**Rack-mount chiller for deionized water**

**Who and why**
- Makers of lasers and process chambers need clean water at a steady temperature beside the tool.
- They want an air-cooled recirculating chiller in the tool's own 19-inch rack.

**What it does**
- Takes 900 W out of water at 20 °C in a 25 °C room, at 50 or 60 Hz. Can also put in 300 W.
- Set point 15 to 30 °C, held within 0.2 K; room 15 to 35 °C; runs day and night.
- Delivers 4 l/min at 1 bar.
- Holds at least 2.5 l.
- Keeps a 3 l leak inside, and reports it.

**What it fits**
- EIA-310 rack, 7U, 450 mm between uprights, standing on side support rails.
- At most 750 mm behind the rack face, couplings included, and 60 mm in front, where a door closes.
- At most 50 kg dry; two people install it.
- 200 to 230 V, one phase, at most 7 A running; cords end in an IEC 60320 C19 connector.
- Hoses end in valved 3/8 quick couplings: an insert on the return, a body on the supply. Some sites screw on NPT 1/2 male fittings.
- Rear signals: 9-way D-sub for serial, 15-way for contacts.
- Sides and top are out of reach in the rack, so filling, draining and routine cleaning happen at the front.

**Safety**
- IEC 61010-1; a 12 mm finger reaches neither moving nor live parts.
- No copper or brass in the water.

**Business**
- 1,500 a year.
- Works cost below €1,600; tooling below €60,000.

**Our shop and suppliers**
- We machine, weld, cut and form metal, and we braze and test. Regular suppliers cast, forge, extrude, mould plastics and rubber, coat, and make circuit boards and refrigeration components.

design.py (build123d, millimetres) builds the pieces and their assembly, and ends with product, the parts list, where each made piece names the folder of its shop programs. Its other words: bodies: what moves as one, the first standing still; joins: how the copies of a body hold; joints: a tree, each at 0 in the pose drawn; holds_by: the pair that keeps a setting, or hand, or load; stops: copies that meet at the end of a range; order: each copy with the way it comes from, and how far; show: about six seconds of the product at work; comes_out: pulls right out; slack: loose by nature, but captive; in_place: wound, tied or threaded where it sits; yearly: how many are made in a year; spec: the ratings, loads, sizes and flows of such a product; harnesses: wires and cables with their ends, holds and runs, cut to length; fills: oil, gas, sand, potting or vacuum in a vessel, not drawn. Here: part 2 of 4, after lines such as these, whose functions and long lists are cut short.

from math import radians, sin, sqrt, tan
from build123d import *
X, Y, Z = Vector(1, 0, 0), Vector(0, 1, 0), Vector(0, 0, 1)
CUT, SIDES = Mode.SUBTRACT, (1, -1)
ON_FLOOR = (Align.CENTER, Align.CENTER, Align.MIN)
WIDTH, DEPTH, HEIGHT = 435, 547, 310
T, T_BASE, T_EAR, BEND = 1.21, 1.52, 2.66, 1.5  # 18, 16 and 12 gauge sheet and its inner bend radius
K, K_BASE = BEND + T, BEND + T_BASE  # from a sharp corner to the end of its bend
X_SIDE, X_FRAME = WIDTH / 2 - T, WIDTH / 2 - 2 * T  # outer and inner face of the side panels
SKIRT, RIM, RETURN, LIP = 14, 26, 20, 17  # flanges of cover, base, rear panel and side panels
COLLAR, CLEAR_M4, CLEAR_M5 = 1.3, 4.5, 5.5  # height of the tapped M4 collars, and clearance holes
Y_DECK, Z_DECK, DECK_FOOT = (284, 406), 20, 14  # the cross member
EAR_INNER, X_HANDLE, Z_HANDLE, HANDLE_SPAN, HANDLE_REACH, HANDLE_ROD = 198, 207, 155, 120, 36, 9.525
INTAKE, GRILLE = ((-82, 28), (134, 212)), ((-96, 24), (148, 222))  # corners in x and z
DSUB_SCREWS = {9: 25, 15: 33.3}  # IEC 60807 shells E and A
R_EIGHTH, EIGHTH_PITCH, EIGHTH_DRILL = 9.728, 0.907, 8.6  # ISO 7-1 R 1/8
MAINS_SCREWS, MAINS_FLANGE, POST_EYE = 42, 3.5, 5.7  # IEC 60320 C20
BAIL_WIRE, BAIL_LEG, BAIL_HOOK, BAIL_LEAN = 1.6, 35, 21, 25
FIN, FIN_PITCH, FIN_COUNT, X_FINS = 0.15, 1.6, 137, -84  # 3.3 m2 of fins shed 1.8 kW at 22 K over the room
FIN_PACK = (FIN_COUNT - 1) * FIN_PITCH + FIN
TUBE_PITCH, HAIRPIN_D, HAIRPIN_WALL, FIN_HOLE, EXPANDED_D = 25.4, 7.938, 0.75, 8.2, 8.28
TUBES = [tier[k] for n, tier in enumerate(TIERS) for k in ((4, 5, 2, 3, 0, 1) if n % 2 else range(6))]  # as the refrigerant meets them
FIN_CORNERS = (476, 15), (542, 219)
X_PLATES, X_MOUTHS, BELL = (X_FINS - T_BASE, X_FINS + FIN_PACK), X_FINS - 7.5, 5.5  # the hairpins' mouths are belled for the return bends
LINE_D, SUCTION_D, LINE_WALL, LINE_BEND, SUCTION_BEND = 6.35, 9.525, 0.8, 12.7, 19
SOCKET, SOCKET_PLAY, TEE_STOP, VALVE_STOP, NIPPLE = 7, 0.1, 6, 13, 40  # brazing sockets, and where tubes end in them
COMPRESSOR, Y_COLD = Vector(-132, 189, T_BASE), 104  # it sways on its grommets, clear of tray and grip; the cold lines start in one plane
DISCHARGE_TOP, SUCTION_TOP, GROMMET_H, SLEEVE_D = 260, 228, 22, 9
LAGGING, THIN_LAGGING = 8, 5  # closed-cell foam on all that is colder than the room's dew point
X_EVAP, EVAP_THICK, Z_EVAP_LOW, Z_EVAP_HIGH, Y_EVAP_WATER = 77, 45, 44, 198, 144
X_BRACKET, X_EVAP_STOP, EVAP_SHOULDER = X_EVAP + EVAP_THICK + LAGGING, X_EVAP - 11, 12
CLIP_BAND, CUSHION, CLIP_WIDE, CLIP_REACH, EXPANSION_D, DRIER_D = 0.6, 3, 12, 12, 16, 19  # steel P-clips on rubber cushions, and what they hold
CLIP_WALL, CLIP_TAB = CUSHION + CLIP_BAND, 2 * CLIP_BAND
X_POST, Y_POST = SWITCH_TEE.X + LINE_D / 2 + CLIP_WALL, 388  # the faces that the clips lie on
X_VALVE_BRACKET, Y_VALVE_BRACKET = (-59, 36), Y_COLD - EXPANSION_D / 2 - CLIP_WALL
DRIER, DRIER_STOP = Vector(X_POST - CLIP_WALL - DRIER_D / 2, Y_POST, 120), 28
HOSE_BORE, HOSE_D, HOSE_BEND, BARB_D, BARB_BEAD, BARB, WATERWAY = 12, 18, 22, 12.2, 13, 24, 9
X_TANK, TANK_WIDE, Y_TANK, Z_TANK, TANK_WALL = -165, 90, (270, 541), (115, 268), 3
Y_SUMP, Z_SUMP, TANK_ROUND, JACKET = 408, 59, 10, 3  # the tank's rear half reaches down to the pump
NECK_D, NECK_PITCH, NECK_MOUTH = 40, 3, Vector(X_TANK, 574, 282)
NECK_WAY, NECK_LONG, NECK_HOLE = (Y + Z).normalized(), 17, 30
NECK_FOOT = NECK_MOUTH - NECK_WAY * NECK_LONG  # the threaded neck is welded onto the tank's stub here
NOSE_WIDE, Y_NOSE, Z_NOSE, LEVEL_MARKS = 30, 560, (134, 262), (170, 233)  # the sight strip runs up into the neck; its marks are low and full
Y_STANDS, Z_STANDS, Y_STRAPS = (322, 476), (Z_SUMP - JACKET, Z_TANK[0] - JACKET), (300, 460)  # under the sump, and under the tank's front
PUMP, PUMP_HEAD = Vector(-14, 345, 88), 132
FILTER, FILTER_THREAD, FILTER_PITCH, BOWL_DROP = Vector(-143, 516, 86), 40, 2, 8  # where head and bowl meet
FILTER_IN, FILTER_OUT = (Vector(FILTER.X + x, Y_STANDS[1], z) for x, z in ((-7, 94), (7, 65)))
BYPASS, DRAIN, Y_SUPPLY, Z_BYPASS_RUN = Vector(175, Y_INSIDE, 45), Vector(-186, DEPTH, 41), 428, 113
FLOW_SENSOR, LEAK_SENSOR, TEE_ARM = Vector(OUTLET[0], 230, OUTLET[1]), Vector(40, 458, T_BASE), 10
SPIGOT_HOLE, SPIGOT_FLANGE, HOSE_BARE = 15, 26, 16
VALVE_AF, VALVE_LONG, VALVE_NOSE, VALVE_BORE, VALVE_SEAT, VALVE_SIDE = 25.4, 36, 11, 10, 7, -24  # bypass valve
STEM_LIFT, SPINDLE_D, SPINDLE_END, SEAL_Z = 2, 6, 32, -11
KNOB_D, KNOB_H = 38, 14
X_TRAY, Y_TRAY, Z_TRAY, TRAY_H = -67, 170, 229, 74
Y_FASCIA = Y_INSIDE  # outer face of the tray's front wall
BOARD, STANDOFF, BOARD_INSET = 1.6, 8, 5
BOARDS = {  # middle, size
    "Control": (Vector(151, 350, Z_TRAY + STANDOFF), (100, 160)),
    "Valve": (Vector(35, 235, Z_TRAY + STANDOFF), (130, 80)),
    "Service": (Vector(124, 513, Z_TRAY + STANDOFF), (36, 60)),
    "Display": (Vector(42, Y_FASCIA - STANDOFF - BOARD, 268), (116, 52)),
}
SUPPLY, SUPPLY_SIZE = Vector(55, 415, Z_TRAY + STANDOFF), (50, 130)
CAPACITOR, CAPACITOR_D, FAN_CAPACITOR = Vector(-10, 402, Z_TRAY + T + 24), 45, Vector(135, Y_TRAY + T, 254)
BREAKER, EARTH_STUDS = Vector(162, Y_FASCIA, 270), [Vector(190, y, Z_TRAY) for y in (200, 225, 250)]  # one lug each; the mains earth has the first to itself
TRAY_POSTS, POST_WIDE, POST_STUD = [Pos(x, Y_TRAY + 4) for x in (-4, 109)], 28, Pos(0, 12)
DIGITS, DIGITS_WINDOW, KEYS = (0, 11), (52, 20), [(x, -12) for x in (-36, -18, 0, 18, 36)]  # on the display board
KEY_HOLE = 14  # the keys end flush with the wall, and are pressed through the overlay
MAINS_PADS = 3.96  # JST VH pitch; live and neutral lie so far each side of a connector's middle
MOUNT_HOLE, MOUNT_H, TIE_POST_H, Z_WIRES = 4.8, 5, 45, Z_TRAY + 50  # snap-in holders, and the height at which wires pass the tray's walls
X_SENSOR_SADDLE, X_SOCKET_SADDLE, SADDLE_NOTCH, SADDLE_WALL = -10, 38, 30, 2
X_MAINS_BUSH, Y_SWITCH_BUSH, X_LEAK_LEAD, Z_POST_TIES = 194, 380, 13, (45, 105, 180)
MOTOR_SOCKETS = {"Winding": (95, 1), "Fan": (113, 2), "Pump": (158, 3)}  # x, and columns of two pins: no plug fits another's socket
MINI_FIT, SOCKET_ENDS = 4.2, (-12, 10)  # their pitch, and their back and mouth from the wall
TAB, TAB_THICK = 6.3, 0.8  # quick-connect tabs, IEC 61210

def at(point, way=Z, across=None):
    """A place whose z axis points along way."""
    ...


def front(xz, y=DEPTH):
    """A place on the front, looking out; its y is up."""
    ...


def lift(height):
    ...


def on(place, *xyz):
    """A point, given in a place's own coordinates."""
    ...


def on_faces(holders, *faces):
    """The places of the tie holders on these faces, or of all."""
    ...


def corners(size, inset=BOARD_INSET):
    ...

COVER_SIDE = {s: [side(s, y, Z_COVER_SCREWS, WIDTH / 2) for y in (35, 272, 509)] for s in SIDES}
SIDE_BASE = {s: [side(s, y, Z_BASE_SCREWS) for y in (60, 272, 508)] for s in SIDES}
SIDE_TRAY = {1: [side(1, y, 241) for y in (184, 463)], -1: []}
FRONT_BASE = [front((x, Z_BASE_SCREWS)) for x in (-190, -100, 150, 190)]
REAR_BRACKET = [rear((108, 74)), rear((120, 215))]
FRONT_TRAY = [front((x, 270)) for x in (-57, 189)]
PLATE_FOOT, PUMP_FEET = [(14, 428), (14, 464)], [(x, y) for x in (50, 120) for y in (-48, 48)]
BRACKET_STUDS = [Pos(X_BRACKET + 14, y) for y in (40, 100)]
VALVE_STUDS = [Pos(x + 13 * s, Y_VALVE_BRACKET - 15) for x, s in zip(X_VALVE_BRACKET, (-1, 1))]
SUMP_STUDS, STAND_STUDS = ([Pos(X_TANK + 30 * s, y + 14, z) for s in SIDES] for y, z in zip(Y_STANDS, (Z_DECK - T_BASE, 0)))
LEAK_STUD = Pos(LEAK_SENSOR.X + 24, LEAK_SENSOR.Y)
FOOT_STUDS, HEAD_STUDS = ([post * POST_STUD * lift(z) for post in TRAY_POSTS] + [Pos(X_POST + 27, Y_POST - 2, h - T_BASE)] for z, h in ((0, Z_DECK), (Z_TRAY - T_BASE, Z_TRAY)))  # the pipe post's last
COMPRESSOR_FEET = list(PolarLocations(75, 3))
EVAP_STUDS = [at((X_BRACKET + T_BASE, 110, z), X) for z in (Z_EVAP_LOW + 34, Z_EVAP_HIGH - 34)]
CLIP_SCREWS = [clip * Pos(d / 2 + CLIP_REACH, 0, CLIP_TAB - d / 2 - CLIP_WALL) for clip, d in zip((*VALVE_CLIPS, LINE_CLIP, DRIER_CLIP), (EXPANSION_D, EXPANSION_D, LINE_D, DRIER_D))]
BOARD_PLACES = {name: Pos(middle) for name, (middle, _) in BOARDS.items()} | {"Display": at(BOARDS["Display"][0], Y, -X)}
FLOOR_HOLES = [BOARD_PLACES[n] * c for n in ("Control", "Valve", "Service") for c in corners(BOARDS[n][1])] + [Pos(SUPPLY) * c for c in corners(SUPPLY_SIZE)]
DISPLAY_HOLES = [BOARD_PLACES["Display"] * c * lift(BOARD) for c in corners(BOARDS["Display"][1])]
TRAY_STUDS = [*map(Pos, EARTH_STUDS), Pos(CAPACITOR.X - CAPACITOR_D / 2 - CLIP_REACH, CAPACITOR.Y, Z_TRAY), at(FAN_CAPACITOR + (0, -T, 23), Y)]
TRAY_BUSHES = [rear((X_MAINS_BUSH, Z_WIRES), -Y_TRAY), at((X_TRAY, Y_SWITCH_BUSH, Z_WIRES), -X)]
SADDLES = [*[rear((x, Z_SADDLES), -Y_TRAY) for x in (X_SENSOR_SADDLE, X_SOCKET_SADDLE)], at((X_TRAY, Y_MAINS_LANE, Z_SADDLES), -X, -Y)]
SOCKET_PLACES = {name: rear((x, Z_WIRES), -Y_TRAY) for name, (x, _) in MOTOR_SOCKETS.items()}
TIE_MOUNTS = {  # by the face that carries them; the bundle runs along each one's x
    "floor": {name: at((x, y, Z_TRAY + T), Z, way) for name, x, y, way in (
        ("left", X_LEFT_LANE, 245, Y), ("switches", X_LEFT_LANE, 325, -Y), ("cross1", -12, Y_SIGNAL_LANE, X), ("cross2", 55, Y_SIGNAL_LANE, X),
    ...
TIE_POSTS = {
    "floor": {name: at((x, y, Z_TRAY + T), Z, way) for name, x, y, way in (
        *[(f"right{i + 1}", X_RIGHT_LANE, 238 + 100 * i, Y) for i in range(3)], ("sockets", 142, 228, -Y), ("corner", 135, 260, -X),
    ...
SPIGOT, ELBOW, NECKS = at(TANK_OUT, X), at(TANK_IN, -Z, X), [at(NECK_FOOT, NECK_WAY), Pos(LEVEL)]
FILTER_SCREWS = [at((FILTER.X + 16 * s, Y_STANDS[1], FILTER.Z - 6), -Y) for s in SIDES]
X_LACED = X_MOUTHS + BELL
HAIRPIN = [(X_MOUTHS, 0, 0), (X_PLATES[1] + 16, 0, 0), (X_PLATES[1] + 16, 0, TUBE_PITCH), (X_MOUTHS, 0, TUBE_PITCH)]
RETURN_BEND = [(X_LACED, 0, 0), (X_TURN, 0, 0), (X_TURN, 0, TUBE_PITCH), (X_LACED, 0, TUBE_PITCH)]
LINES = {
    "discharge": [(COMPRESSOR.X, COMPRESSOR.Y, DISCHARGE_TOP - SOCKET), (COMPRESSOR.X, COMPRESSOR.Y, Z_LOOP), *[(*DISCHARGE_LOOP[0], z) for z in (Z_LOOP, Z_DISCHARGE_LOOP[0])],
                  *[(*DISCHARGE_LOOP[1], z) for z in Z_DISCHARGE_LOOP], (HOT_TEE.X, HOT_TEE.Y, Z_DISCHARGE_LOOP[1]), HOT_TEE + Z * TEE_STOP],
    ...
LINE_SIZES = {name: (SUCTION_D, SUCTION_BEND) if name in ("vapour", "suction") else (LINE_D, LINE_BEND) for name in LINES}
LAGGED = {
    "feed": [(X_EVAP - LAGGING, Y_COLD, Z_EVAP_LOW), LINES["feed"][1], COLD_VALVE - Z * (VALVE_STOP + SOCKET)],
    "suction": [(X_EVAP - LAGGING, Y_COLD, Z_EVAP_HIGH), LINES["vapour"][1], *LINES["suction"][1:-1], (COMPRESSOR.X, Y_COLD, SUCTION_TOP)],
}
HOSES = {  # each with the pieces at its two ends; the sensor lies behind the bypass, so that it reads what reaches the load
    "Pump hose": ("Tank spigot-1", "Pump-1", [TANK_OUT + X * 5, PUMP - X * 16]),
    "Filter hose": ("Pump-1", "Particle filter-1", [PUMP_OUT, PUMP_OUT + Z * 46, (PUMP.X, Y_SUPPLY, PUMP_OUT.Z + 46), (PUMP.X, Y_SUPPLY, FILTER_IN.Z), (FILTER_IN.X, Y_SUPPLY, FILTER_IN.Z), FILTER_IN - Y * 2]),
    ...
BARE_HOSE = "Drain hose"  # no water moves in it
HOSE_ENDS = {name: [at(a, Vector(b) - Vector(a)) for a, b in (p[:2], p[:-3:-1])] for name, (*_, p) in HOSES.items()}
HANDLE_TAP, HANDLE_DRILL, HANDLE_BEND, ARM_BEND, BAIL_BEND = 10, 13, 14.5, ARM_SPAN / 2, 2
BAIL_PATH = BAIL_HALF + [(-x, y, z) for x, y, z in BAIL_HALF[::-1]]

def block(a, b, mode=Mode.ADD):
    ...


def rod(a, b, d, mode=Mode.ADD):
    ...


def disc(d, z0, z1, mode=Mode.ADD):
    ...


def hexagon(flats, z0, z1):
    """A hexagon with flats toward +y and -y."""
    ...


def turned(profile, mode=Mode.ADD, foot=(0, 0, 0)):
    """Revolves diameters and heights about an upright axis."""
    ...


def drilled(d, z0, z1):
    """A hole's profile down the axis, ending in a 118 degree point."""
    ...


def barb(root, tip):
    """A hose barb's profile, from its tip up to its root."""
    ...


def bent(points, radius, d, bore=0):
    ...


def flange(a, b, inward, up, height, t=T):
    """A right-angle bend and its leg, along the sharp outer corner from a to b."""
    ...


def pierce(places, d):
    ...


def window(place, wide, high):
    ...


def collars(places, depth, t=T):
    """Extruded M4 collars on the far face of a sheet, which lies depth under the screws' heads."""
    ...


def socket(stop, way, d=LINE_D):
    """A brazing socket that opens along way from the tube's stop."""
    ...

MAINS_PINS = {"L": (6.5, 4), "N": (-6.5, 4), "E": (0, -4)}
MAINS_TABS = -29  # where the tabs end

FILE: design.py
def make_mains_inlet():  # IEC 60320 C20
    with BuildPart() as part:
        with BuildSketch():
            RectangleRounded(54, 32, 6)
        extrude(amount=MAINS_FLANGE)
        block((-16.3, -12.3, -20), (16.3, 12.3, 0))
        with BuildSketch(Plane.XY.offset(MAINS_FLANGE)):
            RectangleRounded(29.5, 21.5, 3)
        extrude(amount=-20, mode=CUT)
        for x, y in MAINS_PINS.values():
            block((x - 2.5, y - 1, -20), (x + 2.5, y + 1, -1))
            block((x - TAB / 2, y - TAB_THICK / 2, MAINS_TABS), (x + TAB / 2, y + TAB_THICK / 2, -20))
        pierce([Pos(s * MAINS_SCREWS / 2, 0) for s in SIDES], 3.4)
    return part.part


POST_AF, POST_LONG, POST_SHANK, POST_HOLE = 6.35, 9, 10, 2


def make_retainer_post():
    with BuildPart() as part:
        hexagon(POST_AF, 0, POST_LONG)
        turned([(2.2, -POST_SHANK), (3, 0.4 - POST_SHANK), (3, 0)])
        rod((0, -5, POST_EYE), (0, 5, POST_EYE), POST_HOLE, CUT)
    return part.part


def make_plug_retainer():
    with BuildPart() as part:
        bent(BAIL_PATH, BAIL_BEND, BAIL_WIRE)
    return part.part


DSUB_CUPS = -13  # where the solder cups end


def dsub_pins(ways):
    """Its contacts from number 1 on: the long row, then the short one."""
    return [(2.77 * ((ways - 1) / 2 - i) / 2, 1.42 * (-1) ** i) for row in (0, 1) for i in range(row, ways, 2)]


def make_dsub(ways):
    span = DSUB_SCREWS[ways]
    with BuildPart() as part:
        with BuildSketch():
            RectangleRounded(span + 6, 12.5, 1)
        extrude(amount=1)
        block((2.85 - span / 2, -5.35, -10), (span / 2 - 2.85, 5.35, 0))  # the rear shell keeps the jack screws' nuts from turning
        with BuildSketch(Plane.XY.offset(1)) as shell:
            Trapezoid(span - 8.5, 8, 80, rotation=180)
            fillet(shell.vertices(), 2.2)
        extrude(amount=6)
        with Locations(*[(*pin, 7) for pin in dsub_pins(ways)]):
            Hole(0.6, 5)
        with Locations(*[(*pin, DSUB_CUPS) for pin in dsub_pins(ways)]):
            Cylinder(0.8, 3, align=ON_FLOOR)
        pierce([Pos(s * span / 2, 0) for s in SIDES], 3.1)
    return part.part


def make_jack_screw():
    with BuildPart() as part:
        hexagon(4.75, 0, 5)
        disc(3, -8, 0)
        disc(2.8, 1, 5, CUT)
    return part.part


# The refrigerant circuit
def make_fin_pack():
    """Stacked along z; the sketch's x and y are the product's y and z."""
    (y0, z0), (y1, z1) = FIN_CORNERS
    with BuildPart() as part:
        with BuildSketch(*[Plane.XY.offset(i * FIN_PITCH) for i in range(FIN_COUNT)]):
            Polygon((y0, z0), (y1, z0), (y1, z1), (y0, z1), align=None)
        extrude(amount=FIN)
        with Locations(*TUBES):
            Cylinder(FIN_HOLE / 2 + FIN, FIN_PACK, align=ON_FLOOR)
            Cylinder(FIN_HOLE / 2, FIN_PACK, align=ON_FLOOR, mode=CUT)
    return part.part


def make_end_plate():
    y0, y1 = PLATE_FOOT[0][1] - 8, FIN_CORNERS[1][0] - 1
    with BuildPart() as part:
        block((0, FIN_CORNERS[0][0] - 4, T_BASE + K_BASE), (T_BASE, y1, Z_TRAY))
        block((0, y0, T_BASE + K_BASE), (T_BASE, y1, 14))
        flange((0, y0, T_BASE), (0, y1, T_BASE), Z, X, 22, T_BASE)
        pierce([at((0, y, z), X) for y, z in TUBES], FIN_HOLE)
        pierce([Pos(x, y) for x, y in PLATE_FOOT], CLEAR_M5)
    return part.part


def make_hairpin(expanded=True):
    """Laced loose, then expanded from its mouths into the fins' collars and the end plates, and belled."""
    bore, bell = HAIRPIN_D - 2 * HAIRPIN_WALL, HAIRPIN_D + SOCKET_PLAY
    metal = HAIRPIN_D ** 2 - bore ** 2
    with BuildPart() as part:
        bent(HAIRPIN, TUBE_PITCH / 2, HAIRPIN_D, bore)
        for z in (0, TUBE_PITCH) if expanded else ():
            mouth, stop, far = ((x, 0, z) for x in (X_MOUTHS, X_LACED, X_PLATES[1] + T_BASE))
            rod(mouth, far, EXPANDED_D)
            rod(mouth, stop, sqrt(bell ** 2 + metal))
            rod(mouth, far, sqrt(EXPANDED_D ** 2 - metal), CUT)
            rod(mouth, stop, bell, CUT)
    return part.part


def make_return_bend():
    with BuildPart() as part:
        bent(RETURN_BEND, TUBE_PITCH / 2, HAIRPIN_D, HAIRPIN_D - 2 * HAIRPIN_WALL)
    return part.part


def make_line(name):
    d, radius = LINE_SIZES[name]
    with BuildPart() as part:
        bent(LINES[name], radius, d, d - 2 * LINE_WALL)
    return part.part


def make_nipple():
    with BuildPart() as part:
        disc(LINE_D, 0, NIPPLE)
        disc(LINE_D - 2 * LINE_WALL, 0, NIPPLE, CUT)
    return part.part


def make_copper_tee(d, branch=LINE_D):
    """The run lies along z, the branch along x."""
    with BuildPart() as part:
        disc(d + 1.8, -TEE_STOP, TEE_STOP)
        rod((0, 0, 0), X * TEE_STOP, branch + 1.8)
        for way, size in ((Z, d), (-Z, d), (X, branch)):
            socket(way * TEE_STOP, way, size)
        disc(d - 2 * LINE_WALL, -TEE_STOP, TEE_STOP, CUT)
        rod((0, 0, 0), X * TEE_STOP, branch - 2 * LINE_WALL, CUT)
    return part.part


def make_drier():
    with BuildPart() as part:
        turned([(8, -DRIER_STOP), (DRIER_D, 8 - DRIER_STOP), (DRIER_D, DRIER_STOP - 8), (8, DRIER_STOP)])
        for way in (Z, -Z):
            socket(way * DRIER_STOP, way)
        disc(LINE_D - 2 * LINE_WALL, -DRIER_STOP, DRIER_STOP, CUT)
    return part.part


def make_expansion_valve():
    with BuildPart() as part:
        turned([(EXPANSION_D, -10), (EXPANSION_D, 22), (38, 22), (38, 46), (17, 46), (17, 52)])
        for way in (Y, -Z):
            rod((0, 0, 0), way * VALVE_STOP, LINE_D + 1.8)
            socket(way * VALVE_STOP, way)
        for way in (Y, -Z):
            rod(-way * 2, way * VALVE_STOP, LINE_D - 2 * LINE_WALL, CUT)
    return part.part


def make_pressure_cell():
    with BuildPart() as part:
        turned([(LINE_D, 0), (LINE_D, 25), (18, 25), (18, 50)])
    return part.part


def make_thermistor(d):
    """A bead on a saddle for a tube of diameter d."""
    with BuildPart() as part:
        disc(d + 1, -5, 5)
        rod((d / 2 + 2.2, 0, -8), (d / 2 + 2.2, 0, 8), 4.2)
        disc(d + 0.1, -9, 9, CUT)
        block((-d, -d, -9), (0.5, d, 9), CUT)
    return part.part


def make_insulation(name, tee, bead):
    """Slit tube over a cold line, its tee and its thermistor."""
    (d, radius), start, arm = LINE_SIZES[name], Vector(LAGGED[name][0]), TEE_STOP + SOCKET
    with BuildPart() as part:
        bent(LAGGED[name], radius, d + 2 * LAGGING, d)
        rod(start, (X_EVAP_STOP - SOCKET, start.Y, start.Z), d + 1.8, CUT)
        rod(on(tee, 0, 0, -arm), on(tee, 0, 0, arm), d + 1.8, CUT)
        rod(tee.position, on(tee, d + LAGGING, 0, 0), LINE_D + 1.8, CUT)
        rod(on(bead, 0, 0, -5), on(bead, 0, 0, 5), d + 1, CUT)
        with Locations(bead * Pos(d / 2 + 1.5, 0)):
            Box(6, 4.4, 17, mode=CUT)
        rod(on(bead, d / 2 + 2.2, 0, 8), on(bead, d + LAGGING, 0, 8), 3, CUT)
    return part.part


def make_clip(d, band=CLIP_BAND, cushion=CUSHION, wide=CLIP_WIDE, hole=CLEAR_M4):
    floor, reach = -d / 2 - cushion - band, d / 2 + CLIP_REACH
    with BuildPart() as part:
        block((0, -wide / 2, floor), (reach + 7, wide / 2, floor + 2 * band))
        rod(Y * -wide / 2, Y * wide / 2, -2 * floor)
        rod(Y * -wide / 2, Y * wide / 2, d + 2 * cushion - 0.04, CUT)
        pierce([Pos(reach, 0, floor)], hole)
    return part.part


def make_cushion(d):
    """It is open toward the clip's tab."""
    with BuildPart() as part:
        rod(Y * -CLIP_WIDE / 2, Y * CLIP_WIDE / 2, d + 2 * CUSHION + 0.6)
        rod(Y * -CLIP_WIDE / 2, Y * CLIP_WIDE / 2, d, CUT)
        block((0, -CLIP_WIDE, 2.5 - d / 2), (d + CUSHION, CLIP_WIDE, d / 2 - 2.5), CUT)
    return part.part


def make_valve_bracket():
    y, z0, z1 = Y_VALVE_BRACKET, T_BASE + K_BASE, CLIP_SCREWS[0].position.Z + 7
    with BuildPart() as part:
        block((X_VALVE_BRACKET[0] + K_BASE, y - T_BASE, z0), (X_VALVE_BRACKET[1] - K_BASE, y, z1))
        for x, s in zip(X_VALVE_BRACKET, SIDES):
            flange((x, y, z0), (x, y, z1), s * X, -Y, 26, T_BASE)
            flange((x + s * T_BASE, y - 26, T_BASE), (x + s * T_BASE, y - K_BASE - 2, T_BASE), Z, -s * X, 22, T_BASE)
        collars(CLIP_SCREWS[:2], CLIP_TAB + T_BASE, T_BASE)
        pierce(VALVE_STUDS, CLEAR_M5)
    return part.part


def make_pipe_post():
    """Stands between cross member and tray, and holds the condenser line and the drier."""
    y0, y1 = Y_POST - POST_WIDE / 2, Y_POST + POST_WIDE / 2
    with BuildPart() as part:
        block((X_POST, y0, Z_DECK + K_BASE), (X_POST + T_BASE, y1, Z_TRAY - K_BASE))
        for z, inward in ((Z_DECK, Z), (Z_TRAY, -Z)):
            flange((X_POST, y0, z), (X_POST, y1, z), inward, X, 36, T_BASE)
        collars(CLIP_SCREWS[2:], CLIP_TAB + T_BASE, T_BASE)
        pierce(FOOT_STUDS[2:], CLEAR_M5)
        pierce(HEAD_STUDS[2:], 5)
    return part.part


TERMINAL, TERMINAL_COVER, COVER_WALL, COVER_STUD = Vector(-24, 0, 244), (54, 34, 22), 1.5, Y * -17  # the middle of the cover's seat
TERMINAL_TABS, TERMINAL_HIGH = {"C": (0, -7), "R": (7, 4), "S": (-7, 4), "E": (0, 15)}, 13  # common, run and start on the glass seal; earth on the shell
COVER_THREAD = [TERMINAL + COVER_STUD + Z * (TERMINAL_COVER[2] + z) for z in (0, 8)]
ACCUMULATOR = [(16, 85), (48, 100), (48, 195), (12, 212)]


def make_compressor():
    can, top = Y * (Y_COLD - COMPRESSOR.Y), Z * -COMPRESSOR.Z
    with BuildPart() as part:
        turned([(60, 8), (100, 16), (106, 26), (106, 215), (110, 215), (110, 228), (96, 240), (60, 243)])
        with BuildSketch(Plane.XY.offset(14)):
            with Locations(*COMPRESSOR_FEET):
                Circle(14)
            make_hull()
        extrude(amount=3)
        pierce([foot * lift(15) for foot in COMPRESSOR_FEET], 16)
        with BuildSketch(Plane(TERMINAL)):
            SlotOverall(*TERMINAL_COVER[:2], rotation=90)
        extrude(amount=-6)
        rod(TERMINAL, TERMINAL + Z * 3, 24)
        for x, y in TERMINAL_TABS.values():
            block(TERMINAL + (x - TAB_THICK / 2, y - TAB / 2, 0), TERMINAL + (x + TAB_THICK / 2, y + TAB / 2, TERMINAL_HIGH))
        rod(TERMINAL + COVER_STUD, COVER_THREAD[0] - Z * COVER_WALL, 9)  # the cover's stud, with a shoulder under its roof
        rod(TERMINAL + COVER_STUD, COVER_THREAD[1], 5)
        turned([*ACCUMULATOR, (12, SUCTION_TOP - SOCKET - COMPRESSOR.Z)], foot=can)  # suction accumulator
        block((-10, -50, 150), (10, can.Y + 20, 170))
        bent([can + Z * 86, can + Z * 50, (0, -45, 50)], 18, 13)
        disc(LINE_D + 1.8, 240, DISCHARGE_TOP - SOCKET - COMPRESSOR.Z)
        socket(top + Z * (DISCHARGE_TOP - SOCKET), Z)
        socket(top + can + Z * (SUCTION_TOP - SOCKET), Z, SUCTION_D)
        disc(LINE_D - 2 * LINE_WALL, 200, DISCHARGE_TOP, CUT)
        rod(can + Z * 150, can + Z * SUCTION_TOP, SUCTION_D - 2 * LINE_WALL, CUT)
        rod((35, -15, 235), (35, -15, 270), LINE_D)  # charging stub, pinched shut
    return part.part


def make_terminal_cover():
    """It goes down over the plugged wires, which leave by its open end."""
    long, wide, high = TERMINAL_COVER
    with BuildPart() as part:
        with BuildSketch():
            SlotOverall(long, wide, rotation=90)
        extrude(amount=high)
        offset(amount=-COVER_WALL, openings=part.faces().sort_by(Axis.Z)[0])
        block((-5, 0, 0), (5, long, TERMINAL_HIGH), CUT)
        rod(Z * TERMINAL_HIGH, (0, long, TERMINAL_HIGH), 10, CUT)
        pierce([Pos(COVER_STUD) * lift(high)], CLEAR_M5)
    return part.part


def make_accumulator_sleeve():
    with BuildPart() as part:
        turned([(d + 2 * THIN_LAGGING, z) for d, z in ACCUMULATOR])
        turned(ACCUMULATOR, CUT)
        block((-10, 0, 150), (10, 40, 170), CUT)
    return part.part


def make_grommet():
    with BuildPart() as part:
        turned([(28, 0), (26, 14), (16, 14), (16, 17), (18, 17), (17, GROMMET_H)])
        disc(SLEEVE_D + 0.2, 0, GROMMET_H, CUT)
    return part.part


def plate_pack(x, thick, more=0, mode=Mode.ADD):
    with BuildSketch(Plane((x, (Y_COLD + Y_EVAP_WATER) / 2, (Z_EVAP_LOW + Z_EVAP_HIGH) / 2), x_dir=Y, z_dir=X)) as section:
        RectangleRounded(76 + 2 * more, 190 + 2 * more, 16 + more)
    extrude(section.sketch, thick, mode=mode)


def make_evaporator():
    with BuildPart() as part:
        plate_pack(X_EVAP, EVAP_THICK)
        for z, d in ((Z_EVAP_LOW, LINE_D), (Z_EVAP_HIGH, SUCTION_D)):
            rod((X_EVAP_STOP, Y_COLD, z), (X_EVAP, Y_COLD, z), d + 1.8)
            socket(Vector(X_EVAP_STOP, Y_COLD, z), -X, d)
            rod((X_EVAP_STOP, Y_COLD, z), (X_EVAP + 20, Y_COLD, z), d - 2 * LINE_WALL, CUT)
            rod((X_EVAP, Y_EVAP_WATER, z), (X_BRACKET + BARB + 2, Y_EVAP_WATER, z), BARB_D)
            rod((X_EVAP + 10, Y_EVAP_WATER, z), (X_BRACKET + BARB + 2, Y_EVAP_WATER, z), WATERWAY, CUT)
        for y in (Y_COLD, Y_EVAP_WATER):
            rod((X_EVAP + 16, y, Z_EVAP_LOW - 5), (X_EVAP + 16, y, Z_EVAP_HIGH + 5), 14, CUT)
        for stud in EVAP_STUDS:  # their shoulders leave room for the foam
            rod(on(stud, 0, 0, -T_BASE - LAGGING), on(stud, 0, 0, -T_BASE), EVAP_SHOULDER)
            rod(on(stud, 0, 0, -T_BASE), on(stud, 0, 0, 9), 5)
    return part.part


def make_evaporator_band():
    with BuildPart() as part:
        plate_pack(X_EVAP, EVAP_THICK, LAGGING)
        plate_pack(X_EVAP, EVAP_THICK, mode=CUT)
    return part.part


STUB_HOLES = [(Y_COLD, Z_EVAP_LOW, LINE_D + 1.8), (Y_COLD, Z_EVAP_HIGH, SUCTION_D + 1.8)]
BARB_HOLES = [(Y_EVAP_WATER, z, BARB_D) for z in (Z_EVAP_LOW, Z_EVAP_HIGH)] + [(stud.position.Y, stud.position.Z, EVAP_SHOULDER) for stud in EVAP_STUDS]


def make_evaporator_pad(x, holes):  # the slits from its edge to its holes are glued shut
    with BuildPart() as part:
        plate_pack(x, LAGGING, LAGGING)
        for y, z, d in holes:
            rod((x, y, z), (x + LAGGING, y, z), d, CUT)
    return part.part


def make_evaporator_bracket():
    x, y1, z1 = X_BRACKET + T_BASE, Y_EVAP_WATER - 20, REAR_BRACKET[1].position.Z + 5
    with BuildPart() as part:
        block((X_BRACKET, T + K_BASE, RIM + 1), (x, y1, z1))
        block((X_BRACKET, 24, T_BASE + K_BASE), (x, y1, z1))
        flange((X_BRACKET, 24, T_BASE), (X_BRACKET, y1, T_BASE), Z, X, 22, T_BASE)
        flange((x, T, RIM + 1), (x, T, z1), Y, -X, 32, T_BASE)
        block((90, 0, z1 - 16), (115.5, 5, z1), CUT)
        collars(REAR_BRACKET, T + T_BASE, T_BASE)
        pierce(EVAP_STUDS + BRACKET_STUDS, CLEAR_M5)
    return part.part


# The water circuit
def tank_body(inset):
    (y0, y1), (z0, z1) = Y_TANK, Z_TANK
    step = (Y_SUMP - inset, z0 + inset)
    with BuildPart() as part:
        with BuildSketch(Plane.YZ.offset(X_TANK)) as outline:
            Polygon((y0 + inset, Z_SUMP + inset), (step[0], Z_SUMP + inset), step, (y1 - inset, step[1]), (y1 - inset, z1 - inset), (y0 + inset, z1 - inset), align=None)
            fillet(outline.vertices().sort_by_distance(step)[1:], TANK_ROUND + 2 - inset)
            fillet(outline.vertices().sort_by_distance(step)[0], TANK_ROUND + inset)
        extrude(amount=TANK_WIDE / 2 - inset, both=True)
        fillet([edge for face in part.faces().filter_by(Axis.X) for edge in face.edges()], TANK_ROUND - inset)
    return part.part


def tank_form(inset):
    """The tank's outside, or with inset its inside."""
    with BuildPart() as nose:
        with BuildSketch(front((X_TANK, sum(Z_NOSE) / 2), Y_TANK[1] - 6)):
            RectangleRounded(NOSE_WIDE - 2 * inset, Z_NOSE[1] - Z_NOSE[0] - 2 * inset, 12 - inset)
        extrude(amount=Y_NOSE - Y_TANK[1] + 6 - inset)
        fillet(nose.edges().group_by(Axis.Y)[-1], 6 - inset)
    with BuildPart() as part:
        add(tank_body(inset))
        add(nose.part)
        fillet(part.edges(Select.NEW), 2 + inset)
        rod(NECK_FOOT - NECK_WAY * 58, NECK_FOOT - NECK_WAY * inset, NECK_D - 2 * inset)
        fillet(part.edges(Select.NEW), 2 + inset)
        fillet(part.edges().sort_by(Axis(NECK_FOOT, NECK_WAY))[-1], 1)
        for z in () if inset else LEVEL_MARKS:
            block((X_TANK - 8, Y_NOSE - 1, z - 0.6), (X_TANK + 8, Y_NOSE + 0.6, z + 0.6))
    return part.part


def make_tank():
    with BuildPart() as part:
        add(tank_form(0))
        add(tank_form(TANK_WALL), mode=CUT)
        pierce([SPIGOT, ELBOW], SPIGOT_HOLE)
        pierce(NECKS, NECK_HOLE)
    return part.part


def make_tank_jacket():
    """It ends short of the neck and the sight strip."""
    with BuildPart() as part:
        add(tank_body(-JACKET))
        add(tank_body(0), mode=CUT)
        split(bisect_by=Plane(Y * (Y_TANK[1] - 22), z_dir=-Y))
        pierce([SPIGOT, ELBOW], SPIGOT_FLANGE + 1)
        pierce(NECKS[1:], NECK_D + 1)
    return part.part


def make_fill_neck():
    with BuildPart() as part:
        turned([(NECK_HOLE, -TANK_WALL), (NECK_HOLE, 0), (NECK_D, 0), (NECK_D, NECK_LONG)])
        disc(NECK_HOLE - 4, -TANK_WALL, NECK_LONG, CUT)
    return part.part


CAP_DEEP, CAP_WALL = 12, 3.5


def make_fill_cap():
    with BuildPart() as part:
        outside, top = NECK_D + 2 * CAP_WALL, CAP_DEEP + CAP_WALL
        turned([(outside, 0), (outside - 0.6, top - 1), (outside - 2.6, top)])
        with PolarLocations(outside / 2 - 0.6, 16):  # grip ribs
            Cone(1.5, 1.1, CAP_DEEP, align=ON_FLOOR)
        disc(NECK_D, 0, CAP_DEEP, CUT)
        disc(1.5, 0, top, CUT)  # vent
    return part.part


SPIGOT_ROOT = [(SPIGOT_HOLE, -TANK_WALL), (SPIGOT_HOLE, 0), (SPIGOT_FLANGE, 0), (SPIGOT_FLANGE, 3)]


def make_tank_spigot():
    with BuildPart() as part:
        turned([*SPIGOT_ROOT, (BARB_D, 3), (BARB_D, 3 + BARB)])
        disc(WATERWAY, -TANK_WALL, 3 + BARB, CUT)
    return part.part


def make_tank_elbow():
    drop = Z_SUMP - DRAIN.Z
    with BuildPart() as part:
        turned([*SPIGOT_ROOT, (15, 3), (15, drop + 7.5)])
        rod(Z * drop, (TEE_ARM + BARB, 0, drop), BARB_D)
        disc(WATERWAY + 1, -TANK_WALL, drop + 5, CUT)
        rod(Z * drop, (TEE_ARM + BARB, 0, drop), WATERWAY, CUT)
    return part.part


def make_level_switch():
    """Its float hangs from a screw cap, whose seat lies above the filler's lip."""
    with BuildPart() as part:
        turned([(NECK_D + 2 * CAP_WALL, -CAP_DEEP), (NECK_D + 2 * CAP_WALL, CAP_WALL), (10, CAP_WALL), (10, 8)])
        disc(NECK_D, -CAP_DEEP, 0, CUT)
        turned([(8, -133), (8, -128), (19, -128), (19, -108), (8, -108), (8, 0)])
    return part.part


def stand(y, z0, z1, shelf):
    """A Z across the tank: its foot points to the front, its shelf to the rear."""
    x0, x1 = X_TANK - TANK_WIDE / 2, X_TANK + TANK_WIDE / 2
    block((x0, y, z0 + K_BASE), (x1, y + T_BASE, z1 - K_BASE))
    flange((x0, y, z0), (x1, y, z0), Z, Y, 22, T_BASE)
    flange((x0, y + T_BASE, z1), (x1, y + T_BASE, z1), -Z, -Y, shelf, T_BASE)

def make_tank_stand():
    with BuildPart() as part:
        stand(Y_STANDS[1], T_BASE, Z_STANDS[1], 32)
        pierce([at(port, Y) for port in (FILTER_IN, FILTER_OUT)], BARB_D + 2)
        pierce([at((DRAIN.X, Y_STANDS[1], DRAIN.Z), Y)], HOSE_D + 8)
        pierce(STAND_STUDS, CLEAR_M5)
        pierce(FILTER_SCREWS, CLEAR_M4)
    return part.part


def make_sump_stand():
    y, z = Y_TANK[0] - JACKET - T_BASE, Z_STANDS[0] - T_BASE
    with BuildPart() as part:
        stand(Y_STANDS[0], Z_DECK, Z_STANDS[0], Y_STANDS[0] - y - BEND)
        flange(*[(X_TANK + s * TANK_WIDE / 2, y, z) for s in SIDES], Y, Z, 26, T_BASE)  # stops the tank at the rear
        pierce(SUMP_STUDS, CLEAR_M5)
    return part.part


def make_tank_strap(shelf):  # its buckle is left out
    z0, z1 = shelf - T_BASE, Z_TANK[1] + JACKET
    with BuildPart() as part:
        with BuildSketch(Plane.XZ):
            with Locations((X_TANK, (z0 + z1) / 2)):
                inside = Rectangle(TANK_WIDE + 2 * JACKET, z1 - z0)
            inside = fillet(inside.vertices().group_by(Axis.Y)[-1], TANK_ROUND + JACKET)
            inside = fillet(inside.vertices().group_by(Axis.Y)[0], JACKET)
            add(inside, mode=Mode.REPLACE)
            offset(amount=1)
            add(inside, mode=CUT)
        extrude(amount=6, both=True)
    return part.part


def make_particle_filter():  # the head; the valves that shut it when the bowl is off aren't drawn
    back, ports = Y_STANDS[1] + T_BASE - FILTER.Y, [port - FILTER for port in (FILTER_IN, FILTER_OUT)]
    with BuildPart() as part:
        turned([(FILTER_THREAD, -BOWL_DROP), (FILTER_THREAD, 0), (52, 0), (52, 22)])
        block((-22, back, 0), (22, 0, 22))
        block((-22, back, -32), (22, -25, 0))
        disc(30, -BOWL_DROP, 18, CUT)
        for port in ports:
            rod(port + Y * T_BASE, port - Y * BARB, BARB_D)
            turn = Vector(port.X, back + 7, port.Z)
            rod(port - Y * BARB, turn, WATERWAY, CUT)
            rod(turn - Z * 5, (turn.X, turn.Y, ports[0].Z + 5), WATERWAY + 1, CUT)
            rod((turn.X, turn.Y, ports[0].Z), (turn.X, 0, ports[0].Z), WATERWAY, CUT)
        for screw in FILTER_SCREWS:
            rod(screw.position - FILTER, screw.position - FILTER + Y * 12, 4, CUT)
    return part.part


def make_filter_bowl():  # it stands upright, and so keeps its water; the cartridge in it isn't drawn
    with BuildPart() as part:
        turned([(38, -48), (46, -44), (46, 0)])
        with Locations(lift(-42)), PolarLocations(22.8, 12):  # grip ribs
            Cylinder(1.2, 30, align=ON_FLOOR)
        turned([(34, -45), (FILTER_THREAD, -42), (FILTER_THREAD, 0)], CUT)
    return part.part


PUMP_BOX, PUMP_GLAND = Vector(110, 0, 62), Vector(98, -36, 52)  # top of the terminal box, and mouth of its cable gland


def make_pump():  # an impeller of 115 at 2850 rpm gives 1.5 bar against a shut outlet
    floor, top = Z_DECK - PUMP.Z, PUMP_HEAD / 2 + 2 + BARB
    with BuildPart() as part:
        for x0, x1, d in ((-14, 14, PUMP_HEAD), (14, 42, 70), (42, 150, 86), (-14 - BARB, -14, BARB_D)):
            rod(X * x0, X * x1, d)
        disc(BARB_D, 0, top)
        block((40, -56, floor), (130, 56, floor + 3))
        block((50, -25, floor), (120, 25, -30))
        block(PUMP_BOX - (22, 20, 25), PUMP_BOX + (22, 20, 0))
        rod(PUMP_GLAND, PUMP_GLAND + Y * 16, 15)
        rod(X * -8, X * 8, PUMP_HEAD - 14, CUT)
        rod(X * (-14 - BARB), X * 0, WATERWAY, CUT)
        disc(WATERWAY, 0, top, CUT)
        pierce([Pos(x, y, floor) for x, y in PUMP_FEET], CLEAR_M5)
    return part.part


def make_leak_sensor():
    """Its prism looks down at the pan's floor."""
    with BuildPart() as part:
        disc(25, 1, 12)
        block((8, -8, 0), (32, 8, 3))
        pierce([Pos(LEAK_STUD.position.X - LEAK_SENSOR.X, 0)], CLEAR_M5)
    return part.part


FLOW_SOCKET = Vector(0, -23, 12)  # mouth of its M12 socket, IEC 61076-2-101


def make_flow_sensor():
    with BuildPart() as part:
        block((-25, -11, -11), (25, 11, 22))
        rod(FLOW_SOCKET, FLOW_SOCKET + Y * 12, 12)
        rod(FLOW_SOCKET, FLOW_SOCKET + Y * 9, 8.4, CUT)
        rod(X * (-25 - BARB), X * (25 + BARB), BARB_D)
        rod(X * (-25 - BARB), X * (25 + BARB), WATERWAY, CUT)
    return part.part


def make_hose_tee():
    with BuildPart() as part:
        for way in (Z, -Z, X):
            rod((0, 0, 0), way * TEE_ARM, 15)
            rod((0, 0, 0), way * (TEE_ARM + BARB), BARB_D)
        for way in (Z, -Z, X):
            rod((0, 0, 0), way * (TEE_ARM + BARB), WATERWAY, CUT)
    return part.part


def make_hose(name):
    with BuildPart() as part:
        bent(HOSES[name][2], HOSE_BEND, HOSE_D + (0 if name == BARE_HOSE else 2 * THIN_LAGGING), HOSE_BORE)
        for end in HOSE_ENDS[name] if name != BARE_HOSE else ():  # the sleeve stops short of the clamps
            add(end * make_ring(HOSE_D, 2 * HOSE_D, HOSE_BARE), mode=CUT)
    return part.part


def make_hose_clamp():
    with BuildPart() as part:
        disc(HOSE_D + 0.8, -3.5, 3.5)
        block((HOSE_D / 2, -2.5, -3.5), (HOSE_D / 2 + 2, 2.5, 3.5))
        disc(HOSE_D - 0.6, -3.5, 3.5, CUT)
    return part.part


VALVE_OUTSIDE = barb(-VALVE_LONG, -VALVE_LONG - BARB - 2) + [(32, -VALVE_LONG), (32, 0), (15.7, 0), (15.7, 2.5), (18, 2.5), (18, VALVE_NOSE - 1.2), (15.6, VALVE_NOSE)]
VALVE_FLOOR, VALVE_THREAD_END, VALVE_CORE_END = -30, 0, -3
SEAT_Z = VALVE_FLOOR - (VALVE_BORE - VALVE_SEAT) / 2 / tan(radians(59))


def make_valve_body():
    with BuildPart() as part:
        hexagon(VALVE_AF, VALVE_OUTSIDE[0][1], VALVE_NOSE)
        turned(VALVE_OUTSIDE, Mode.INTERSECT)
        disc(12, VALVE_THREAD_END, VALVE_NOSE, CUT)  # M12 x 1
        turned(drilled(11, VALVE_NOSE, VALVE_CORE_END), CUT)
        turned(drilled(VALVE_BORE, VALVE_NOSE, VALVE_FLOOR), CUT)
        disc(VALVE_SEAT, -70, 0, CUT)
        rod(Z * VALVE_SIDE, (0, VALVE_AF, VALVE_SIDE), R_EIGHTH, CUT)
    return part.part


STEM_COLLAR = 1, 11  # the M12 x 1 thread, as it stands when shut
STEM_OUTSIDE = [(VALVE_SEAT - 2, SEAT_Z - 2), (8, SEAT_Z + 1), (8, SEAL_Z - 4), (VALVE_BORE - 0.1, SEAL_Z - 3), (VALVE_BORE - 0.1, SEAL_Z - 1), (7.6, SEAL_Z - 1), (7.6, SEAL_Z + 1),
                (VALVE_BORE - 0.1, SEAL_Z + 1), (VALVE_BORE - 0.1, STEM_COLLAR[0]), (12, STEM_COLLAR[0] + 1), (12, STEM_COLLAR[1]), (SPINDLE_D, STEM_COLLAR[1]), (SPINDLE_D, SPINDLE_END - 0.5), (SPINDLE_D - 1, SPINDLE_END)]


def make_valve_stem():
    with BuildPart() as part:
        turned(STEM_OUTSIDE)
    return part.part


NUT_AF, NUT_FLOOR, NUT_THREAD = 22.225, STEM_COLLAR[1] + 2 * STEM_LIFT, 12.5


def make_valve_nut():
    """Clamps the valve to the panel, and stops the stem when it is wide open."""
    with BuildPart() as part:
        hexagon(NUT_AF, T, NUT_FLOOR + 2)
        disc(18, T, NUT_THREAD, CUT)  # M18 x 1.5
        disc(16.5, T, NUT_FLOOR, CUT)
        disc(SPINDLE_D + 0.4, T, NUT_FLOOR + 2, CUT)
    return part.part


def make_valve_barb():
    with BuildPart() as part:
        turned([(R_EIGHTH, -6), (R_EIGHTH, 1), (BARB_D, 1), (BARB_D, 6 + BARB)])
        hexagon(14, 1, 6)
        disc(6, -6, 6 + BARB, CUT)
    return part.part


KNOB_WALL, KNOB_HUB = 2, 10


def make_bypass_knob():
    with BuildPart() as part:
        turned([(KNOB_D, 0), (KNOB_D - 1, KNOB_H - 1), (KNOB_D - 3, KNOB_H)])
        with PolarLocations(KNOB_D / 2 - 0.5, 8):  # grip ribs
            Cone(2, 1.4, KNOB_H - 2, align=ON_FLOOR)
        turned([(KNOB_D - 2 * KNOB_WALL, 0), (KNOB_D - 2 * KNOB_WALL - 1, KNOB_H - KNOB_WALL)], CUT)
        turned([(KNOB_HUB - 0.4, 4), (KNOB_HUB, KNOB_H - KNOB_WALL)])
        turned([(SPINDLE_D + 0.05, 4), (SPINDLE_D - 0.1, KNOB_H - KNOB_WALL)], CUT)  # drafted; the spindle's knurl bites into it
    return part.part


DRAIN_AF, DRAIN_HEAD, DRAIN_SHANK, DRAIN_TAP = 19.05, 6, 13, 8
DRAIN_OUTSIDE = barb(-DRAIN_SHANK, -DRAIN_SHANK - BARB - 2) + [(BARB_BEAD, -DRAIN_SHANK), (16, 1.5 - DRAIN_SHANK), (16, -2.5), (13.7, -2.5), (13.7, 0), (24, 0), (24, DRAIN_HEAD)]


def make_drain_port():
    with BuildPart() as part:
        hexagon(DRAIN_AF, DRAIN_OUTSIDE[0][1], DRAIN_HEAD)
        turned(DRAIN_OUTSIDE, Mode.INTERSECT)
        disc(EIGHTH_DRILL, -50, DRAIN_HEAD, CUT)
        disc(R_EIGHTH, DRAIN_HEAD - DRAIN_TAP, DRAIN_HEAD, CUT)
    return part.part


def make_drain_plug():
    with BuildPart() as part:
        disc(R_EIGHTH, -6, 1)
        hexagon(12, 1, 6)
    return part.part


# The electrical tray
BREAKER_HOLE = 26, 32


def make_tray():
    x0, x1, y0, y1 = X_TRAY + K, X_FRAME - K, Y_TRAY + K, Y_FASCIA - K
    display = BOARD_PLACES["Display"] * lift(BOARD + STANDOFF)
    with BuildPart() as part:
        block((x0, y0, Z_TRAY), (x1, y1, Z_TRAY + T))
        flange((X_FRAME, y0 + 1, Z_TRAY), (X_FRAME, DEPTH - RETURN - 3, Z_TRAY), -X, Z, RIM)
        flange((X_TRAY, y0 + 1, Z_TRAY), (X_TRAY, y1 - 1, Z_TRAY), X, Z, TRAY_H)
        flange((x0 + 1, Y_TRAY, Z_TRAY), (x1 - 1, Y_TRAY, Z_TRAY), Y, Z, TRAY_H)
        flange((x0 + 1, Y_FASCIA, Z_TRAY), (EAR_INNER, Y_FASCIA, Z_TRAY), -Y, Z, TRAY_H)
        collars(SIDE_TRAY[1] + FRONT_TRAY, 2 * T)
        pierce([hole * lift(-STANDOFF) for hole in FLOOR_HOLES] + [hole * lift(STANDOFF) for hole in DISPLAY_HOLES], 4.2)
        pierce(TRAY_STUDS, 5)
        pierce(HEAD_STUDS, CLEAR_M5)
        pierce(TRAY_BUSHES, 19)
        pierce(on_faces(TIE_MOUNTS, "floor", "rear") + on_faces(TIE_POSTS), MOUNT_HOLE)
        for saddle in SADDLES:
            window(saddle, SADDLE_NOTCH, SADDLE_NOTCH)
        for name, place in SOCKET_PLACES.items():
            window(place, *[size + 0.6 for size in socket_size(name)])
        pierce([display * Pos(*key) for key in KEYS], KEY_HOLE)
        window(display * Pos(*DIGITS), *DIGITS_WINDOW)
        window(at(BREAKER, Y, X), *BREAKER_HOLE)
        window(front((BOARDS["Service"][0].X, Z_TRAY + STANDOFF + BOARD + 6), Y_FASCIA), 14, 13)
    return part.part


def make_tray_post():  # carries the tray's rear end and earths the base
    with BuildPart() as part:
        x = POST_WIDE / 2
        block((-x, 0, T_BASE + K_BASE), (x, T_BASE, Z_TRAY - K_BASE))
        for z, inward in ((T_BASE, Z), (Z_TRAY, -Z)):
            flange((-x, 0, z), (x, 0, z), inward, Y, 21, T_BASE)
        pierce([POST_STUD], CLEAR_M5)
        pierce([POST_STUD * lift(Z_TRAY)], 5)
        pierce([at(Z * z, Y) for z in Z_POST_TIES], MOUNT_HOLE)
    return part.part


def make_board(name):
    size = BOARDS[name][1]
    with BuildPart() as part:
        Box(*size, BOARD, align=ON_FLOOR)
        pierce(corners(size), 3.2)
    return part.part


FILM, OVERLAY, FILM_SIZE, FILM_ROUND = 0.25, 0.125, (124, 56), 4


def make_keypad_film():
    with BuildPart() as part:
        with BuildSketch():
            RectangleRounded(*FILM_SIZE, FILM_ROUND)
            with Locations(DIGITS):
                RectangleRounded(*DIGITS_WINDOW, 1, mode=CUT)
            with Locations(*KEYS):
                Circle(KEY_HOLE / 2, mode=CUT)
        extrude(amount=FILM)
    return part.part


def make_keypad_overlay():  # a closed, clear skin over keys and digits
    with BuildPart() as part:
        with BuildSketch():
            RectangleRounded(*FILM_SIZE, FILM_ROUND)
        extrude(amount=OVERLAY)
    return part.part


SUPPLY_JACKS = {"ac": (Vector(0, -54, 12), 5), "dc": (Vector(0, 54, 12), 4)}  # mouths and ways of its JST VH headers


def make_power_supply():
    with BuildPart() as part:
        Box(*SUPPLY_SIZE, BOARD, align=ON_FLOOR)
        block((-20, -42, BOARD), (14, -14, 24))  # mains filter
        block((-14, -6, BOARD), (18, 20, 27))  # transformer
        block((20, -40, BOARD), (23, 30, 28))  # heat sink
        for x in (-10, 8):
            rod((x, 34, BOARD), (x, 34, 20), 12)
        for mouth, ways in SUPPLY_JACKS.values():
            half = ways * MAINS_PADS / 2 + 0.1
            block(mouth - (half + 0.5, 5, mouth.Z - BOARD), mouth + (half + 0.5, 5, 0))
            block(mouth - (half, 4.4, 7), mouth + (half, 4.4, 0), CUT)
        pierce(corners(SUPPLY_SIZE), 3.4)
    return part.part


CAPACITOR_TABS = [Vector(x, -52, 0) for x in (-9, 9)]


def make_capacitor():
    with BuildPart() as part:
        rod(Y * -42, Y * 42, CAPACITOR_D)
        for tab in CAPACITOR_TABS:
            block(tab - (3.15, 0, 0.4), tab + (3.15, 10, 0.4))
    return part.part


FAN_TABS = [FAN_CAPACITOR + (8 * s, 22, 0) for s in SIDES]


def make_fan_capacitor():
    with BuildPart() as part:
        block((-18, 0, -14), (18, 16, 14))
        block((-7, 0, 14), (7, 3, 30))
        for tab in FAN_TABS:
            block(tab - FAN_CAPACITOR - (2.4, 6, 0.4), tab - FAN_CAPACITOR + (2.4, 0, 0.4))
        pierce([Pos(-FAN_CAPACITOR) * TRAY_STUDS[-1]], CLEAR_M5)
    return part.part


BREAKER_IN, BREAKER_OUT = ({"L": (-6, y), "N": (6, y)} for y in (8, -8))
BREAKER_TABS = -51  # where the tabs end


def make_breaker():
    wide, high = BREAKER_HOLE[0] / 2, BREAKER_HOLE[1] / 2
    with BuildPart() as part:
        block((-wide - 2, -high - 2, 0), (wide + 2, high + 2, 3))
        block((0.1 - wide, 0.1 - high, -42), (wide - 0.1, high - 0.1, 0))
        block((-4, -high - 0.5, -5), (4, high + 0.5, -T - 0.05))  # snap arms
        for x, y in [*BREAKER_IN.values(), *BREAKER_OUT.values()]:
            block((x - TAB_THICK / 2, y - TAB / 2, BREAKER_TABS), (x + TAB_THICK / 2, y + TAB / 2, -42))
        block((-10.1, -14, -9), (10.1, 14, 3), CUT)
        rod(X * -11.5, X * 11.5, 3.1, CUT)
    return part.part


def make_breaker_rocker():
    with BuildPart() as part:
        with BuildSketch(Plane.YZ):
            Polygon((-12, -3), (12, -3), (12, 8), (0, 5), (-12, 8), align=None)
        extrude(amount=10, both=True)
        rod(X * -11.4, X * 11.4, 3)
    return part.part


LUG_END = Vector(17, 0, 2)  # where the wire leaves its barrel


def make_earth_lug():
    with BuildPart() as part:
        disc(10, 0, 0.8)
        block((0, -2, 0), (10, 2, 0.8))
        block((9, -2, 0), LUG_END + (0, 2, 2))
        disc(5.3, 0, 0.8, CUT)
    return part.part


def make_tie_mount(high):
    """Its pin finds the hole, and two barbs catch behind the sheet; the tie goes through the slot under its seat."""
    pin, tip, reach, grip = MOUNT_HOLE - 0.4, -6, MOUNT_HOLE / 2 + 0.6, -T_BASE - 0.05
    with BuildPart() as part:
        turned([(pin - 2, tip), (pin, tip + 2), (pin, 0), (12, 0), (12, 1.5), (6.5, 1.5), (6.5, high)])
        with BuildSketch(Plane.XZ):
            Polygon((-1, tip + 1), (1, tip + 1), (reach, grip), (-reach, grip), align=None)
        extrude(amount=0.6, both=True)
        block((-4.5, -3.5, high - MOUNT_H), (4.5, 3.5, high))
        block((-2.2, -6, high - 3), (2.2, 6, high - 1.4), CUT)
    return part.part


def make_edge_saddle():
    """Lines a notch in a wall's top edge. Its top bar is a gate, which is latched over the wires."""
    half = SADDLE_NOTCH / 2
    with BuildPart() as part:
        block((-half - 2, -half - 2, -T - 1.5), (half + 2, half, 1.5))
        block((-half - 2, -half - 2, -T), (half + 2, half, 0), CUT)
        block((-half, -half, -T), (half, half, 0))
        with BuildSketch():
            RectangleRounded(*[SADDLE_NOTCH - 2 * SADDLE_WALL] * 2, 4)
        extrude(amount=4, both=True, mode=CUT)
        block((half - 6.5, 0, -4), (half - 6, half, 4), CUT)
    return part.part


def socket_size(name):
    return MOTOR_SOCKETS[name][1] * MINI_FIT + 3.4, 2 * MINI_FIT + 3.4


def make_motor_socket(name):
    """Mini-Fit panel housing of two rows; it snaps through the wall from inside."""
    (x, y), (back, mouth) = (size / 2 for size in socket_size(name)), SOCKET_ENDS
    with BuildPart() as part:
        block((-x, -y, back), (x, y, mouth))
        chamfer(part.edges().group_by(Axis.Z)[-1], 0.5)
        block((-x - 2.5, -y, -T - 1.5), (x + 2.5, y, -T))
        with BuildSketch(Plane.XZ):  # barbs
            Polygon((-x - 0.8, 0.05), (x + 0.8, 0.05), (x, 5), (-x, 5), align=None)
        extrude(amount=2, both=True)
        block((1 - x, 1 - y, mouth - 9), (x - 1, y - 1, mouth), CUT)
    return part.part


def make_dust_filter():  # bonded to the grille and washed with it, clear of the fins
    (x0, z0), (x1, z1) = INTAKE
    with BuildPart() as part:
        block((x0 + 1, FIN_CORNERS[1][0] + 1, z0 + 1), (x1 - 1, DEPTH, z1 - 1))
    return part.part


# Standard fasteners
def make_screw(d, length):
    """ISO 7045 pan head."""
    head, high = {3: (5.6, 2.4), 4: (8, 3.1), 5: (9.5, 3.7), 6: (12, 4.6)}[d]
    with BuildPart() as part:
        turned([(d, -length), (d, 0), (head, 0), (head, 0.45 * high), (0.85 * head, 0.8 * high), (0.6 * head, high)])
        with Locations(lift(high)):
            Box(d, d / 5, high, mode=CUT)
            Box(d / 5, d, high, mode=CUT)
    return part.part


def make_ring(bore, outside, thick):
    """A washer or a standoff."""
    with BuildPart() as part:
        disc(outside, 0, thick)
        disc(bore, 0, thick, CUT)
    return part.part


def make_nut(d, flats, high):
    with BuildPart() as part:
        hexagon(flats, 0, high)
        disc(d, 0, high, CUT)
    return part.part


def make_lock_nut(d):
    """ISO 10511, with a nylon insert."""
    flats, high, overall = {3: (5.5, 2.4, 4), 5: (8, 4.7, 6.2), 6: (10, 5.2, 7)}[d]
    with BuildPart() as part:
        hexagon(flats, 0, high)
        turned([(0.94 * flats, high), (0.8 * flats, overall)])
        disc(d, 0, overall, CUT)
    return part.part


def make_stud(d, length):
    with BuildPart() as part:
        disc(d, 0, length)
    return part.part


def make_clinch_nut():
    with BuildPart() as part:
        turned([(8.7, -0.9), (8.7, 0), (11, 0), (11, 4)])
        disc(6, -0.9, 4, CUT)
    return part.part


def copies(piece, places):
    return [place * piece for place in places]


FLIP = Rot(X=180)
BONDS = [FRONT_BASE[1], SIDE_BASE[1][1], SIDE_BASE[-1][1], COVER_SIDE[-1][1]]  # toothed washers earth the painted panels here
